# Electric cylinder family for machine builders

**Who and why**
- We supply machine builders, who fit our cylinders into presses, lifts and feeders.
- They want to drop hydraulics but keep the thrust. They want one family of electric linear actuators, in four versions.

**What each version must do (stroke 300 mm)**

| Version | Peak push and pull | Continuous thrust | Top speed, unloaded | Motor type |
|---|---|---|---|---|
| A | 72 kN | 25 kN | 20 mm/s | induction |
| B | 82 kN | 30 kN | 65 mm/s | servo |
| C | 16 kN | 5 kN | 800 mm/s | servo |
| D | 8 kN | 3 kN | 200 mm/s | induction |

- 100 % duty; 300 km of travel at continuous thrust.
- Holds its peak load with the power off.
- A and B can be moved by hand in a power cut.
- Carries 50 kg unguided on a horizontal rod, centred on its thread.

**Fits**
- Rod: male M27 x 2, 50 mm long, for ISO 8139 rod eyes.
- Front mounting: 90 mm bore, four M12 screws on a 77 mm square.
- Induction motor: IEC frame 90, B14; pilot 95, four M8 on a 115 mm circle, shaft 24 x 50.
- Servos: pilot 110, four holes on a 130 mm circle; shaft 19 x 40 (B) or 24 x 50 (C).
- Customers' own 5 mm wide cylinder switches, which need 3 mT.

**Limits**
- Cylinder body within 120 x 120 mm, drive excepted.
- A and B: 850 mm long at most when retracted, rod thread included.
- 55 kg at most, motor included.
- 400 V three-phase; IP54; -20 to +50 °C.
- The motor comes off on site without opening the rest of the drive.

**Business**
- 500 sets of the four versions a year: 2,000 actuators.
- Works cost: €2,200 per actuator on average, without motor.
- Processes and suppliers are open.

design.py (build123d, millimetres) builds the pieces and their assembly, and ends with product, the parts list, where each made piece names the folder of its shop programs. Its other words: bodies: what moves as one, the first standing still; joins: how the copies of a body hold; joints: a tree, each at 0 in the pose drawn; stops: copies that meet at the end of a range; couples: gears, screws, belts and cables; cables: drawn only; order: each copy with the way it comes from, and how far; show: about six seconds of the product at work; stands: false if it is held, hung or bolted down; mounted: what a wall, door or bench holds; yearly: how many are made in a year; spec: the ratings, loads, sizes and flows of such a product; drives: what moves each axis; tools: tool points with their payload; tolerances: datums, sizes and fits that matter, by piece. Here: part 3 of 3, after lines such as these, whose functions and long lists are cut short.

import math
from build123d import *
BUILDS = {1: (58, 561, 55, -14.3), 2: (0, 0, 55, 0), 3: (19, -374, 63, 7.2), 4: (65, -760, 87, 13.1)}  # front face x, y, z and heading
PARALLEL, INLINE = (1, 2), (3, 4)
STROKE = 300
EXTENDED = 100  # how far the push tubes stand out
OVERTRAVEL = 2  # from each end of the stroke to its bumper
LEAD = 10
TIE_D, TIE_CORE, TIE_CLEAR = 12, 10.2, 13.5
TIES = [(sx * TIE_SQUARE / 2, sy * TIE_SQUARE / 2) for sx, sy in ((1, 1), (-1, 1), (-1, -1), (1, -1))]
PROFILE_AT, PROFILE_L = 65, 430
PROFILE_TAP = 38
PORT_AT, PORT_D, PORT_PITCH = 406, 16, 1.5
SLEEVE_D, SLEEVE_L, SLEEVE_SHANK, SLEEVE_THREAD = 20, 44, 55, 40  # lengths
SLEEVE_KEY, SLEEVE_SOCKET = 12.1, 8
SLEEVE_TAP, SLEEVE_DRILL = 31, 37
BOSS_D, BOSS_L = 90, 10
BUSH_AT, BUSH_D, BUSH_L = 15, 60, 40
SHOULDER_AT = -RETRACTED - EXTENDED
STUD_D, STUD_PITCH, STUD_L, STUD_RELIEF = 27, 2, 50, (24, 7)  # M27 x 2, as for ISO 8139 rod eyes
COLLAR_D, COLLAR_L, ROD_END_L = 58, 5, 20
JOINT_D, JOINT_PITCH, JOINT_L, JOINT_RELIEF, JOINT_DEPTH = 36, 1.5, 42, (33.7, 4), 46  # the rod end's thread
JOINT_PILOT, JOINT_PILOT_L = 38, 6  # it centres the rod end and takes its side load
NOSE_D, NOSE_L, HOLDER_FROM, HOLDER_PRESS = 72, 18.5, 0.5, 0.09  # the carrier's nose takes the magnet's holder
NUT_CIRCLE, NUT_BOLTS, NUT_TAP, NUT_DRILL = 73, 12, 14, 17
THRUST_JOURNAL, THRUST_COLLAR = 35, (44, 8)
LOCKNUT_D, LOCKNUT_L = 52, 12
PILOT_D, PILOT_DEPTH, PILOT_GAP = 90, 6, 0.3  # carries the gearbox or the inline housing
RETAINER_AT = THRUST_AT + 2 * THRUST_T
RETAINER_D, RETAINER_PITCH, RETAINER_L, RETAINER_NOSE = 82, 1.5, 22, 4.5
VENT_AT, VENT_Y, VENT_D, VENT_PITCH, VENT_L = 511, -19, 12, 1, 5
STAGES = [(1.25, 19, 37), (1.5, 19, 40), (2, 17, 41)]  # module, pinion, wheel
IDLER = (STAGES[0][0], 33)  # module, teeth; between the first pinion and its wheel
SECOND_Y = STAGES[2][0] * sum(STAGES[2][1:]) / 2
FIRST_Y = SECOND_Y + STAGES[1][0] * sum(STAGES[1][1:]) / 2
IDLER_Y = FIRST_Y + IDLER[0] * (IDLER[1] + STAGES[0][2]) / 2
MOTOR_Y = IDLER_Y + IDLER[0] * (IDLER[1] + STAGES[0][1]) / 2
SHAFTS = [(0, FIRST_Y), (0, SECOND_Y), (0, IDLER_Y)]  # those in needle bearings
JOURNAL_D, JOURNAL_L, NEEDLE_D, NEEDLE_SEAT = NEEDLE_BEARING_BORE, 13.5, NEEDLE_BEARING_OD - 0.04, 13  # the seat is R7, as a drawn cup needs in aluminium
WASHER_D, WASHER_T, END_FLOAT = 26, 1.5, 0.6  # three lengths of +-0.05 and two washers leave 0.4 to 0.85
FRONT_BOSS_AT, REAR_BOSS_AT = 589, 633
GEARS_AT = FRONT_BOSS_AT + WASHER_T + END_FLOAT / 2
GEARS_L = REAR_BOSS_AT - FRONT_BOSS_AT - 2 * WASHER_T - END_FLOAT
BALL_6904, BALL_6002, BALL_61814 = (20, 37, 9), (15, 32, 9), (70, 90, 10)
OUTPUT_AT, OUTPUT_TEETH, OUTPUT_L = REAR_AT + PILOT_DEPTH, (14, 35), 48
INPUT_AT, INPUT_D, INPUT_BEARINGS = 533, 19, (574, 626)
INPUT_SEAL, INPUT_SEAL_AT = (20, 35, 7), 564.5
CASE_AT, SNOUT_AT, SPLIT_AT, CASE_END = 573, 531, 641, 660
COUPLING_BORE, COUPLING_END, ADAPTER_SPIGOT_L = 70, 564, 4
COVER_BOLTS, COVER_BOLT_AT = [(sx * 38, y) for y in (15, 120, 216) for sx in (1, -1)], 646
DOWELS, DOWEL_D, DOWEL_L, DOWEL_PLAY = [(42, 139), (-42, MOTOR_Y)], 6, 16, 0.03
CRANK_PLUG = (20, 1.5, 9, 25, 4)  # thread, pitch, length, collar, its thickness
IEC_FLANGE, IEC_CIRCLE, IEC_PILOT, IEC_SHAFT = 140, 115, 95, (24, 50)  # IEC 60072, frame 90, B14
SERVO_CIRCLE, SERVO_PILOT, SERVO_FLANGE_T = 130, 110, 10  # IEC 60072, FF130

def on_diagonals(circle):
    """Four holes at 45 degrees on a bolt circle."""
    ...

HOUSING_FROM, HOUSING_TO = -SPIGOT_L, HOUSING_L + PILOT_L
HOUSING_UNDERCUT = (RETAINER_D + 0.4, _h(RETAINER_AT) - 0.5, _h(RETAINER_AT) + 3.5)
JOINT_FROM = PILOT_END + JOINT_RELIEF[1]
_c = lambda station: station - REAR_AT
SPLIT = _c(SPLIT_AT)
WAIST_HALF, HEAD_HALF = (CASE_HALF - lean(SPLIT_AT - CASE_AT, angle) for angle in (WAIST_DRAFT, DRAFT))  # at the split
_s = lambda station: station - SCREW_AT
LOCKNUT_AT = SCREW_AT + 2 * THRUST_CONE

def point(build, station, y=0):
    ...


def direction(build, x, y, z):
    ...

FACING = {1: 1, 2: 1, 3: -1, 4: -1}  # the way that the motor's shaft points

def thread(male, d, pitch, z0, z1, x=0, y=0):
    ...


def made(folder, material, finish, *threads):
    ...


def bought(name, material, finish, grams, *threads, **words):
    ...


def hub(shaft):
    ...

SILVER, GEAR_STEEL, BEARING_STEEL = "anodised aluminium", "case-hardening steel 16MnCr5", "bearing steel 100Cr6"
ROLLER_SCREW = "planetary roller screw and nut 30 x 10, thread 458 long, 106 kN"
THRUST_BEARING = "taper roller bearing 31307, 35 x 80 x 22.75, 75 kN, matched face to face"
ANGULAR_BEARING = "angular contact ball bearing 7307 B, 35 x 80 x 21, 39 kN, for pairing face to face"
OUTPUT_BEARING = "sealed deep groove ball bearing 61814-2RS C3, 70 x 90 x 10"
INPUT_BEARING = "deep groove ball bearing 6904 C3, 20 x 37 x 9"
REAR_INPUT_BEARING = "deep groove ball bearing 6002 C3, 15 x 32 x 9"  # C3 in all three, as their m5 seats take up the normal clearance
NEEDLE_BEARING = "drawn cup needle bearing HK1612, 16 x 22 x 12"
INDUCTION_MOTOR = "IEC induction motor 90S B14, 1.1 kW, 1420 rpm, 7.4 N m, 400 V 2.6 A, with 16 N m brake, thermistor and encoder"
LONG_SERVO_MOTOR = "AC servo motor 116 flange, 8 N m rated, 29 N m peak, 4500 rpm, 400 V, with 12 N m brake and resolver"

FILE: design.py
SQUARE_SERVO_MOTOR = "AC servo motor 126 flange, 12 N m rated, 32 N m peak, 6000 rpm, 400 V, with reinforced 24 N m brake and multiturn encoder"

PIECES = {
    "Profile": made("profile", "aluminium 6063-T6", SILVER, *[thread(False, TIE_D, 1.75, z, z + way * PROFILE_TAP, x, y) for x, y in TIES for z, way in ((0, 1), (PROFILE_L, -1))]),
    "Front housing": made("front_housing", "aluminium 6061-T6", SILVER),
    "Bearing housing": made("bearing_housing", "aluminium 6061-T6", SILVER, thread(False, RETAINER_D, RETAINER_PITCH, HOUSING_UNDERCUT[2], HOUSING_TO)),
    "Gasket": made("gasket", "rubber NBR", "grey rubber"),
    "Sleeve screw": made("sleeve_screw", "bolt steel 23MnB4", "zinc steel", thread(True, TIE_D, 1.75, -SLEEVE_SHANK, SLEEVE_THREAD - SLEEVE_SHANK), thread(False, TIE_D, 1.75, SLEEVE_L - SLEEVE_SOCKET, SLEEVE_L - SLEEVE_TAP)),
    "Lubricating ring": made("lubricating_ring", "HDPE", "white plastic"),
    "Front bumper": made("front_bumper", "rubber NBR", "black rubber"),
    "Rear bumper": made("rear_bumper", "rubber NBR", "black rubber"),
    "Rod end": made("rod_end", "alloy steel 42CrMo4", "zinc steel", thread(True, JOINT_D, JOINT_PITCH, JOINT_FROM, ROD_END_L + JOINT_L), thread(True, STUD_D, STUD_PITCH, -STUD_L, -STUD_RELIEF[1])),
    "Push tube": made("push_tube", "structural steel S355", "chrome", thread(False, JOINT_D, JOINT_PITCH, JOINT_PILOT_L + 1, JOINT_DEPTH)),
    "Nut carrier": made("nut_carrier", "steel C45", "blackened steel"),
    "Magnet holder": made("magnet_holder", "aluminium 6061-T6", "aluminium"),
    "Slider": made("slider", "acetal (POM)", "white plastic"),
    "Tip support": made("tip_support", "acetal (POM)", "white plastic"),
    "Bearing retainer": made("bearing_retainer", "steel C45", "zinc steel", thread(True, RETAINER_D, RETAINER_PITCH, RETAINER_NOSE, RETAINER_L)),
    "Gear case": made("gear_case", "aluminium A356", "#c9cacc paint"),
    "Gear cover": made("gear_cover", "aluminium A356", "#c9cacc paint"),
    "Input shaft": made("input_shaft", GEAR_STEEL, "steel"),
    "Idler shaft": made("idler_shaft", GEAR_STEEL, "steel"),
    "First pinion shaft": made("first_pinion_shaft", GEAR_STEEL, "steel"),
    "Second pinion shaft": made("second_pinion_shaft", GEAR_STEEL, "steel"),
    "First gear wheel": made("first_gear_wheel", GEAR_STEEL, "steel"),
    "Second gear wheel": made("second_gear_wheel", GEAR_STEEL, "steel"),
    "Output gear wheel": made("output_gear_wheel", GEAR_STEEL, "steel"),
    "Inline housing": made("inline_housing", "aluminium 6061-T6", SILVER),
    "Flange plate": made("flange_plate", "aluminium 6061-T6", SILVER),
    "Coupling plate": made("coupling_plate", "aluminium 6061-T6", SILVER),
    "Induction motor adapter": made("induction_motor_adapter", "aluminium 6061-T6", SILVER),
    "Servo adapter": made("servo_adapter", "aluminium 6061-T6", SILVER),
    "Inline servo adapter": made("inline_servo_adapter", "aluminium 6061-T6", SILVER),
    "Roller screw": bought(ROLLER_SCREW, BEARING_STEEL, "bright steel", 3280, thread(True, THRUST_JOURNAL, 1.5, _s(LOCKNUT_AT) - 2, _s(LOCKNUT_AT) + LOCKNUT_L + 1)),
    "Roller nut": bought(ROLLER_SCREW, BEARING_STEEL, "bright steel", 1550),
    "Thrust bearing cup": bought(THRUST_BEARING, BEARING_STEEL, "ground steel", 175),
    "Thrust bearing cone": bought(THRUST_BEARING, BEARING_STEEL, "ground steel", 345),
    "Thrust bearing spacer": bought(THRUST_BEARING, BEARING_STEEL, "ground steel", 61),
    "Angular bearing outer ring": bought(ANGULAR_BEARING, BEARING_STEEL, "ground steel", 230),
    "Angular bearing inner ring": bought(ANGULAR_BEARING, BEARING_STEEL, "ground steel", 220),
    "Angular bearing shim": bought("shim ring 63 x 80 x 1.8, steel, DIN 988", "steel strip, cold rolled", "steel", 26),
    "Locknut": bought("precision locknut M35x1.5, 52 x 12, self-locking", "steel C45", "blackened steel", 100, thread(False, THRUST_JOURNAL, 1.5, 0, LOCKNUT_L)),
    "Shaft seal": bought("rotary shaft seal 28 x 40 x 7, type A, fkm", "rubber FKM", "dark brown rubber", 10),
    "Input seal": bought("rotary shaft seal 20 x 35 x 7, type A, fkm", "rubber FKM", "dark brown rubber", 9),
    "Hub cap": bought("sealing cap 35 x 7, rubber-covered steel, nbr", "rubber NBR", "black rubber", 8),
    "Wiper": bought("snap-in rod wiper 55 x 63 x 5, ISO 6195 A, polyurethane", "TPU", "#1f63b5 plastic", 12),
    "Guide bush": bought("wrapped composite bush 55 x 60 x 40", "mild steel strip with sintered bronze and PTFE lining", "tin-plated steel", 135),
    "Guide ring": bought("split piston guide ring 85 x 9.7 x 1.55, acetal", "acetal (POM)", "dark grey plastic", 6, flexible=True),
    "Magnet ring": bought("split flexible piston magnet 84 x 78 x 4.8, rubber-bonded NdFeB, 0.42 T, magnetised axially", "rubber NBR", "dark brown rubber", 18),
    "Grease plug": bought("domed slotted blanking plug M16x1.5 with O-ring", "brass", "chrome", 20, thread(True, PORT_D, PORT_PITCH, 0, -8)),
    "Vent plug": bought("slotted sintered bronze breather plug M12x1, with pre-applied thread lock", "sintered bronze", "brass", 4, thread(True, VENT_D, VENT_PITCH, 0, -VENT_L)),
    "Tip circlip": bought("shaft circlip DIN 471 20 x 1.2, groove 19 x 1.3", "spring steel", "blackened spring steel", 1.3, flexible=True),
    "Drive key": bought("parallel key DIN6885 A 8 x 7 x 32, steel C45", "steel C45", "bright steel", 13.3),
    "Input key": bought("parallel key DIN6885 A 6 x 6 x 25, steel C45", "steel C45", "bright steel", 6.7),
    "Front input bearing outer ring": bought(INPUT_BEARING, BEARING_STEEL, "ground steel", 19),
    "Front input bearing inner ring": bought(INPUT_BEARING, BEARING_STEEL, "ground steel", 18),
    "Rear input bearing outer ring": bought(REAR_INPUT_BEARING, BEARING_STEEL, "ground steel", 20),
    "Rear input bearing inner ring": bought(REAR_INPUT_BEARING, BEARING_STEEL, "ground steel", 10),
    "Output bearing outer ring": bought(OUTPUT_BEARING, BEARING_STEEL, "ground steel", 65),
    "Output bearing inner ring": bought(OUTPUT_BEARING, BEARING_STEEL, "ground steel", 75),
    "Wave spring washer": bought("wave spring washer for bearing 6201, 31.6 x 26.4 x 0.4, 50 N", "spring steel", "bright steel", 0.744, flexible=True),
    "Needle bearing cup": bought(NEEDLE_BEARING, "case-hardened sheet steel", "bright steel", 6.6),
    "Needle bearing needles": bought(NEEDLE_BEARING, "bearing steel 100Cr6 needles in a steel cage", "bright steel", 5.4),
    "Thrust washer": bought("bronze thrust washer 16 x 26 x 1.5", "phosphor bronze", "bronze", 4.3),
    "Dowel": {"bought": "ISO2338 6x16"},
    "Nut dowel": {"bought": "ISO2338 6x16"},
    "Override plug": bought("screw plug M20x1.5 x 9 with seal, hexagon socket 10", "mild steel S235", "zinc steel", 32, thread(True, *CRANK_PLUG[:2], 0, -CRANK_PLUG[2])),
    "Key hole plug, thread lock": {"bought": "ISO4026 M8x8", "finish": "zinc steel"},
    "Hub set screw, thread lock": {"bought": "ISO4026 M5x10"},
    "Nut flange screw, thread lock": {"bought": "ISO4762 M6x25 12.9"},
    "Tube screw, thread lock": {"bought": "ISO4762 M6x25 12.9"},
    "Cover screw": {"bought": "ISO4762 M6x16"},
    "Servo motor screw": {"bought": "ISO4762 M8x25", "finish": "zinc steel"},
    "Induction motor screw": {"bought": "ISO4762 M8x30"},
    "Inline adapter screw": {"bought": "ISO4762 M8x30"},
    "Adapter screw": {"bought": "ISO4762 M8x30"},
    "Long adapter screw": {"bought": "ISO4762 M8x120"},
    "Coupling plate screw": {"bought": "ISO4762 M10x35", "finish": "zinc steel"},
    "Flange plate screw": {"bought": "ISO4762 M12x40"},
    "Upper case screw": {"bought": "ISO4762 M12x100"},
    "Inline housing screw": {"bought": "ISO4762 M12x70"},
    "Lower case screw": {"bought": "ISO4762 M12x100"},
    "Coupling hub 19": hub(19),
    "Coupling hub 24": hub(24),
    "Coupling hub 25": hub(25),
    "Coupling spider": bought("jaw coupling spider size 24, 98 Shore A, 60 N m, centre bored to 31", "TPU", "red plastic", 15),
    "Induction motor": bought(INDUCTION_MOTOR, "aluminium", "black paint", 11800, *[thread(False, 8, 1.25, 0, -14, x, y) for x, y in on_diagonals(IEC_CIRCLE)]),
    "Induction motor cowl": bought(INDUCTION_MOTOR, "mild steel", "black paint", 400),
    "Induction motor rotor": bought(INDUCTION_MOTOR, "steel C45", "steel", 3800),
    "Long servo motor": bought(LONG_SERVO_MOTOR, "aluminium", "black paint", 8000),
    "Long servo rotor": bought(LONG_SERVO_MOTOR, "steel C45", "steel", 2500),
    "Square servo motor": bought(SQUARE_SERVO_MOTOR, "aluminium", "black paint", 13000),
    "Square servo rotor": bought(SQUARE_SERVO_MOTOR, "steel C45", "steel", 3800),
}

MOTOR = {1: "Induction motor-1", 2: "Long servo motor-1", 3: "Square servo motor-1", 4: "Induction motor-2"}
ROTOR = {1: "Induction motor rotor-1", 2: "Long servo rotor-1", 3: "Square servo rotor-1", 4: "Induction motor rotor-2"}
COWL = {1: ["Induction motor cowl-1"], 2: [], 3: [], 4: ["Induction motor cowl-2"]}
ADAPTER = {1: "Induction motor adapter-1", 2: "Servo adapter-1", 3: "Inline servo adapter-1", 4: "Induction motor adapter-2"}
MOTOR_HUB = {1: "Coupling hub 24-1", 2: "Coupling hub 19-3", 3: "Coupling hub 24-2", 4: "Coupling hub 24-3"}
DRIVEN_HUB = {1: "Coupling hub 19-1", 2: "Coupling hub 19-2", 3: "Coupling hub 25-1", 4: "Coupling hub 25-2"}
# Thrust = motor torque x ratio x 0.9 for the gears x 0.8 for the screw x 2 pi / lead.
# The screw bears 82 kN, so the inverter of build 2 limits its servo to 18.3 N m; that of build 3 limits the screw to 5,340 rpm.
RATINGS = {1: (33000, 72000, 24), 2: (35500, 82000, 76), 3: (6000, 16000, 890), 4: (3700, 8000, 236)}  # rated N, peak N, mm/s
TRAVEL = [-EXTENDED - OVERTRAVEL, STROKE - EXTENDED + OVERTRAVEL]  # from bumper to bumper


def each(name, b, count):
    """The copies of a piece in build b."""
    return [f"{name}-{(b - 1) * count + k + 1}" for k in range(count)]


def one(b, *names):
    return [f"{name}-{b}" for name in names]


def thrust_rings(b):
    """The outer and the inner rings of a build's thrust bearings, front first."""
    if b in PARALLEL:
        return each("Thrust bearing cup", b, 2), each("Thrust bearing cone", b, 2)
    return each("Angular bearing outer ring", b - 2, 2), each("Angular bearing inner ring", b - 2, 2)


def bodies(b):
    motor_side = [DRIVEN_HUB[b], MOTOR_HUB[b], ROTOR[b], f"Coupling spider-{b}", *each("Hub set screw, thread lock", b, 2)]
    found = {
        f"rod {b}": [*one(b, "Push tube", "Rod end", "Nut carrier", "Roller nut", "Nut dowel", "Magnet holder", "Magnet ring"), *each("Guide ring", b, 2), *each("Slider", b, 2),
                     *each("Nut flange screw, thread lock", b, NUT_BOLTS), *each("Tube screw, thread lock", b, NUT_BOLTS)],
        f"screw {b}": [*one(b, "Roller screw", "Tip support", "Tip circlip", "Locknut", "Drive key"), *thrust_rings(b)[1]],
    }
    if b in INLINE:
        found[f"screw {b}"] += motor_side
        return found
    needles = each("Needle bearing needles", b, 6)
    found[f"screw {b}"] += one(b, "Output gear wheel", "Output bearing inner ring", "Hub cap")
    found[f"second shaft {b}"] = one(b, "Second pinion shaft", "Second gear wheel") + needles[2:4]
    found[f"first shaft {b}"] = one(b, "First pinion shaft", "First gear wheel") + needles[:2]
    found[f"idler {b}"] = one(b, "Idler shaft") + needles[4:]
    found[f"input shaft {b}"] = one(b, "Input shaft", "Input key", "Front input bearing inner ring", "Rear input bearing inner ring") + motor_side
    return found


def joints(b):
    shafts = [("screw", 0)] + [("second shaft", SECOND_Y), ("first shaft", FIRST_Y), ("idler", IDLER_Y), ("input shaft", MOTOR_Y)] * (b in PARALLEL)
    return [{"name": f"stroke {b}", "type": "slide", "on": "frame", "moves": f"rod {b}", "at": point(b, BUSH_AT), "axis": direction(b, 0, 0, -1), "range": TRAVEL},
            *[{"name": f"{name} {b}", "type": "hinge", "on": "frame", "moves": f"{name} {b}", "at": point(b, RETAINER_AT if y == 0 else GEARS_AT, y), "axis": direction(b, 0, 0, 1)} for name, y in shafts]]


MESHES = [("second shaft", "screw", "Second pinion shaft", "Output gear wheel", *STAGES[2][1:]), ("first shaft", "second shaft", "First pinion shaft", "Second gear wheel", *STAGES[1][1:]),
          ("idler", "first shaft", "Idler shaft", "First gear wheel", IDLER[1], STAGES[0][2]), ("input shaft", "idler", "Input shaft", "Idler shaft", STAGES[0][1], IDLER[1])]  # bodies, gears, teeth


def couples(b):
    found = [{"follows": f"screw {b}", "drive": f"stroke {b}", "ratio": 360 / LEAD, "between": one(b, "Roller screw", "Roller nut"), "unit": True}]
    if b in PARALLEL:
        found += [{"follows": f"{fast} {b}", "drive": f"{slow} {b}", "ratio": -wheel / pinion, "between": one(b, *pair)} for fast, slow, *pair, pinion, wheel in MESHES]
    return found


def joins(b):
    found = [[*one(b, inner, outer), how] for inner, outer, how in (
        ("Guide bush", "Front housing", "press"), ("Wiper", "Front housing", "snap"), ("Shaft seal", "Bearing retainer", "press"),
        ("Front bumper", "Front housing", "glue"), ("Rear bumper", "Bearing housing", "glue"), ("Tip circlip", "Roller screw", "snap"),
        ("Nut carrier", "Magnet holder", "press"), ("Nut dowel", "Nut carrier", "press"))]
    found += [[slider, f"Nut carrier-{b}", "press"] for slider in each("Slider", b, 2)]
    found += [[ring, f"Roller screw-{b}", "press"] for ring in thrust_rings(b)[1]]
    if b in PARALLEL:
        found += [[*one(b, inner, outer), "press"] for inner, outer in (
            ("First pinion shaft", "First gear wheel"), ("Second pinion shaft", "Second gear wheel"), ("Output bearing inner ring", "Output gear wheel"),
            ("Hub cap", "Output gear wheel"), ("Input seal", "Gear case"),
            ("Front input bearing inner ring", "Input shaft"), ("Rear input bearing inner ring", "Input shaft"))]
        found += [[*one(b, "Output bearing outer ring", "Gear case"), "glue"]]  # retaining compound in the H7 seat holds the wheel while the gearbox is off
        found += [[cup, f"{housing}-{b}", "press"] for cup, housing in zip(each("Needle bearing cup", b, 6), ("Gear case", "Gear cover") * 3)]
        found += [[dowel, f"Gear case-{b}", "press"] for dowel in each("Dowel", b, 2)]
    return found

def order(b):
    """The linear unit first, then its drive. A gearbox is built, greased and closed by itself, and bolted on from outside."""
    def put(copies, way=None, travel=0, **words):
        step = {"put": [copies] if isinstance(copies, str) else copies, **words}
        return {**step, "from": direction(b, *way), "travel": travel} if way else step

    def group(name, steps, way, travel):
        return [{"group": f"{name} {b}", "steps": steps}, put(f"@{name} {b}", way, travel)]

    n = lambda name: f"{name}-{b}"
    front, rear, top, under, side = (0, 0, -1), (0, 0, 1), (0, 1, 0), (0, -1, 0), (-1, 0, 0)
    sleeves, gaskets, sliders = each("Sleeve screw", b, 8), each("Gasket", b, 2), each("Slider", b, 2)
    bearings, hub_screws = [list(pair) for pair in zip(*thrust_rings(b))], each("Hub set screw, thread lock", b, 2)
    steps = [put(n("Profile"), top if b > 1 else None, 20), put(gaskets[1], rear, 10)]
    steps += group("rear end", [put(n("Bearing housing")), put(n("Rear bumper"), front, 15), put(n("Vent plug"), side, 15)], rear, 20)
    steps += [put(sleeves[4:], rear, 110)]
    rod_steps = [put(n("Nut carrier")), put(n("Magnet holder"), front, 25), put(n("Nut dowel"), rear, 15), put(n("Push tube"), front, 15), put(each("Tube screw, thread lock", b, NUT_BOLTS), rear, 105),
                 put(each("Guide ring", b, 2), in_place="opened"), put(n("Magnet ring"), in_place="opened"), put(sliders[0], top, 15), put(sliders[1], under, 15)]
    steps += group("screw drive", [put(one(b, "Roller screw", "Roller nut")), put(n("Tip support"), front, 30), put(n("Tip circlip"), front, 10),
                                   *group("rod", rod_steps, front, 360), put(each("Nut flange screw, thread lock", b, NUT_BOLTS), rear, 35)], front, 560)
    if b in PARALLEL:
        steps += [put(bearings[0], rear, 115), put(n("Thrust bearing spacer"), rear, 100), put(bearings[1], rear, 95)]
    else:
        shims = each("Angular bearing shim", b - 2, 2)
        steps += [put(shims[0], rear, 115), put(bearings[0], rear, 115), put(bearings[1], rear, 95), put(shims[1], rear, 75)]
    steps += [put(n("Locknut"), rear, 75), put(n("Bearing retainer"), rear, 75), put(n("Shaft seal"), rear, 55), put(gaskets[0], front, 210)]
    steps += group("front end", [put(n("Front housing")), put(n("Guide bush"), rear, 60), put(n("Front bumper"), rear, 15), put(n("Lubricating ring"), front, 25), put(n("Wiper"), front, 15)], front, 215)
    steps += [put(sleeves[:4], front, 110), put(n("Rod end"), front, 50), put(n("Grease plug"), side, 15), put(n("Drive key"), top, 10)]

    out = rear if FACING[b] > 0 else front  # the way that the motor's shaft points
    back = front if FACING[b] > 0 else rear
    motor_steps = [put([MOTOR[b], ROTOR[b], *COWL[b]]), put(MOTOR_HUB[b], out, 50), put(hub_screws[1], top, 20), put(n("Coupling spider"), out, 25)]
    if b in (1, 4):
        motor_steps += [put(ADAPTER[b], out, 75), put(each("Induction motor screw", 1 if b == 1 else 2, 4), out, 65)]
    servo_screws = [{"put": [name], "path": [direction(b, 0, 0, -FACING[b] * 30), direction(b, FACING[b] * x / 2, y / 2, 0)]}
                    for name, (x, y) in zip(each("Servo motor screw", b - 1, 4), on_diagonals(SERVO_CIRCLE))]
    if b in PARALLEL:
        needle = [list(pair) for pair in zip(each("Needle bearing cup", b, 6), each("Needle bearing needles", b, 6))]
        washers = each("Thrust washer", b, 6)
        box = [put(n("Gear case")), *[put(pair, rear, 90) for pair in needle[::2]], put(each("Dowel", b, 2), rear, 15), put(washers[::2], rear, 75)]
        box += group("output", [put(n("Output gear wheel")), put(n("Hub cap"), rear, 15), put(one(b, "Output bearing outer ring", "Output bearing inner ring"), front, 15)], front, 100)
        box += group("input", [put(n("Input shaft")), put(one(b, "Front input bearing outer ring", "Front input bearing inner ring"), front, 60)], rear, 130)
        box += [put(n("Idler shaft"), rear, 90)]
        box += group("first stage", [put(n("First pinion shaft")), put(n("First gear wheel"), front, 45)], rear, 90)
        box += group("second stage", [put(n("Second pinion shaft")), put(n("Second gear wheel"), rear, 40)], rear, 90)
        box += [put(one(b, "Rear input bearing outer ring", "Rear input bearing inner ring"), rear, 40), put(washers[1::2], rear, 35)]
        box += group("cover", [put(n("Gear cover")), *[put(pair, front, 25) for pair in needle[1::2]], put(n("Wave spring washer"), front, 20)], rear, 40)
        box += [put(each("Cover screw", b, len(COVER_BOLTS)), rear, 40), put(n("Override plug"), rear, 20), put(n("Input seal"), front, 50),
                {"put": [n("Input key")], "path": [direction(b, 0, 10, 0), direction(b, 0, 0, -40)]},
                put(DRIVEN_HUB[b], front, 45), put(hub_screws[0], top, 55), put(n("Key hole plug, thread lock"), top, 20)]
        steps += [*group("gearbox", box, rear, 95), put(each("Upper case screw", b, 2), rear, 125), put(each("Lower case screw", b, 2), rear, 125)]
        if b == 2:
            steps += [put(ADAPTER[b], front, 20), put(each("Long adapter screw", b, 4), rear, 150), *group("motor", motor_steps, back, 70), *servo_screws]
        else:
            steps += [*group("motor", motor_steps, back, 30), put(each("Long adapter screw", b, 4), rear, 150)]
        return steps
    steps += [put(DRIVEN_HUB[b], rear, 40), put(hub_screws[0], top, 20)]
    if b == 3:
        return steps + [put("Inline housing-1", rear, 70), put(each("Inline housing screw", 1, 4), rear, 100), put(ADAPTER[b], rear, 20), put(each("Inline adapter screw", 1, 4), rear, 70),
                        *group("motor", motor_steps, back, 75), *servo_screws]
    motor_steps += [put("Coupling plate-1", out, 45), put(each("Adapter screw", 1, 4), out, 55)]
    return steps + [put("Flange plate-1", rear, 70), put(each("Flange plate screw", 1, 4), rear, 60), *group("motor", motor_steps, back, 50), put(each("Coupling plate screw", 1, 4), front, 50)]


def gear_box_tolerances(dowel_z, boss_z, way, seats):
    """Case or cover: the joint face and the dowels place every bearing seat, and the faces that set the shafts' end float."""
    dowels = [[x, y, dowel_z] for x, y in DOWELS]
    needles = [[x, y, boss_z + way * NEEDLE_SEAT / 2] for x, y in SHAFTS]
    return {"general": "ISO 2768-mK", "datums": [[WAIST_HALF - 4, FIRST_Y, SPLIT], *dowels],
            "features": [*[{"at": place, "size": "H7", "position": 0.03} for place in dowels + needles],
                         *[{"at": [0, y, _c(station)], "d": d, "size": "H7", "position": position} for y, station, d, position in seats],
                         *[{"at": [WASHER_D / 2 - 0.7, y, boss_z], "place": 0.05} for _, y in SHAFTS]]}


def shaft_tolerances():
    """An intermediate shaft: the length between its shoulders."""
    shoulder = JOURNAL_D / 2 + 1.5
    return {"general": "ISO 2768-mK", "datums": [[JOURNAL_D / 2, 0, -JOURNAL_L / 2], [shoulder, 0, 0]], "features": [{"at": [shoulder, 0, GEARS_L], "place": 0.05}]}


def holder_fit(band):
    """The carrier's nose or the holder's bore. The aluminium holder stays tight on the steel when the nut runs hot."""
    return {"general": "ISO 2768-mK", "features": [{"at": [NOSE_D / 2, 0, NOSE_L / 2], "size": band}]}


# The output bore lies 58 +-0.04 from the second shaft, which takes 0.03 of the mesh's 0.16 of backlash.
CASE_SEATS = [(0, OUTPUT_AT + 4, PILOT_D, 0.05), (MOTOR_Y, INPUT_BEARINGS[0] + 4, BALL_6904[1], 0.03), (MOTOR_Y, INPUT_SEAL_AT + 4, INPUT_SEAL[1], 0.05), (MOTOR_Y, SNOUT_AT + 2, COUPLING_BORE, 0.05)]
COVER_SEATS = [(MOTOR_Y, INPUT_BEARINGS[1] + 4, BALL_6002[1], 0.03)]  # height, station, diameter, position

product = {
    "name": "Modular electric cylinder (linear actuator), 100 mm class, in four builds",
    "yearly": 500,  # sets of the four builds: 2,000 actuators
    "pieces": PIECES,
    "bodies": {"frame": [f"Profile-{b}" for b in BUILDS], **{name: copies for b in BUILDS for name, copies in bodies(b).items()}},
    "joints": [joint for b in BUILDS for joint in joints(b)],
    "stops": [{"joint": f"stroke {b}", "at": end, "between": one(b, *pair)} for b in BUILDS for end, pair in zip(TRAVEL, (("Roller nut", "Rear bumper"), ("Nut carrier", "Front bumper")))],
    "couples": [couple for b in BUILDS for couple in couples(b)],
    "joins": [join for b in BUILDS for join in joins(b)],
    "drives": [{"joint": f"stroke {b}", "by": [MOTOR[b], ROTOR[b]], "rated": rated, "peak": peak, "speed": speed, "brake": True} for b, (rated, peak, speed) in RATINGS.items()],
    # The payload is an estimate of the unguided mass that a rod may carry across its axis; its rated thrust stands under drives and loads.
    "tools": [{"on": f"Rod end-{b}", "at": point(b, SHOULDER_AT), "payload_kg": 50} for b in BUILDS],
    # Supply, all from a cabinet that is left out; the cables end at the motors, and none runs in the cylinders.
    #   400 V three-phase, one inverter a motor: 2.6 A (6 A peak) to each induction motor's terminal box; 8 A (30 A peak) and 11 A (32 A peak) to the servos' power connectors.
    #   24 V DC, 1 A a brake, from each inverter's brake output, in the motor's power cable.
    #   Feedback and winding sensor to each inverter's encoder input, from the terminal box or the second connector.
    #   The stop button opens the inverters' two-channel torque-off inputs and drops the brakes.
    #   Limit switches (24 V, in the profile's slots, worked by the magnet ring) are the customer's and not fitted.
    "cables": [],
    "order": [step for b in BUILDS for step in order(b)],
    "show": [{"move": {"stroke 3": STROKE - EXTENDED, "stroke 4": STROKE - EXTENDED, "stroke 2": 60, "stroke 1": 30}, "seconds": 1.5},
             {"move": {"stroke 3": -EXTENDED, "stroke 4": -EXTENDED, "stroke 2": STROKE - EXTENDED, "stroke 1": 75}, "seconds": 2},
             {"move": {"stroke 3": STROKE - EXTENDED, "stroke 4": 100, "stroke 2": 100, "stroke 1": 40}, "seconds": 2},
             {"move": {f"stroke {b}": 0 for b in BUILDS}, "seconds": 2}],
    "tolerances": {"Gear case": gear_box_tolerances(SPLIT - 4, _c(FRONT_BOSS_AT), -1, CASE_SEATS), "Gear cover": gear_box_tolerances(SPLIT + 4, _c(REAR_BOSS_AT), 1, COVER_SEATS),
                   "Front housing": {"general": "ISO 2768-mK", "features": [{"at": [BOSS_D / 2, 0, -BOSS_L / 2], "size": [-0.071, -0.036]}]},  # f7: the boss enters the customer's 90 bore
                   "Nut carrier": holder_fit([0, 0.03]), "Magnet holder": holder_fit([-0.03, 0]),
                   **{name: shaft_tolerances() for name in ("Idler shaft", "First pinion shaft", "Second pinion shaft")}},
    "stands": False,
    "mounted": [f"Front housing-{b}" for b in BUILDS],
    "spec": {
        "grams": 161000,  # an estimate: four linear units of 18.8 kg, two gearboxes of 9 kg, adapters and motors; as drawn it is a tenth more
        "volts": 400, "ip": 54, "celsius": [-20, 50],
        "mates": [[f"Rod end-{b}", "M27x2"] for b in BUILDS],
        "loads": [{"on": f"Rod end-{b}", "newtons": peak, "way": direction(b, 0, 0, way), "at": point(b, SHOULDER_AT)} for b, (_, peak, _) in RATINGS.items() for way in (1, -1)],  # push and pull
    },
}
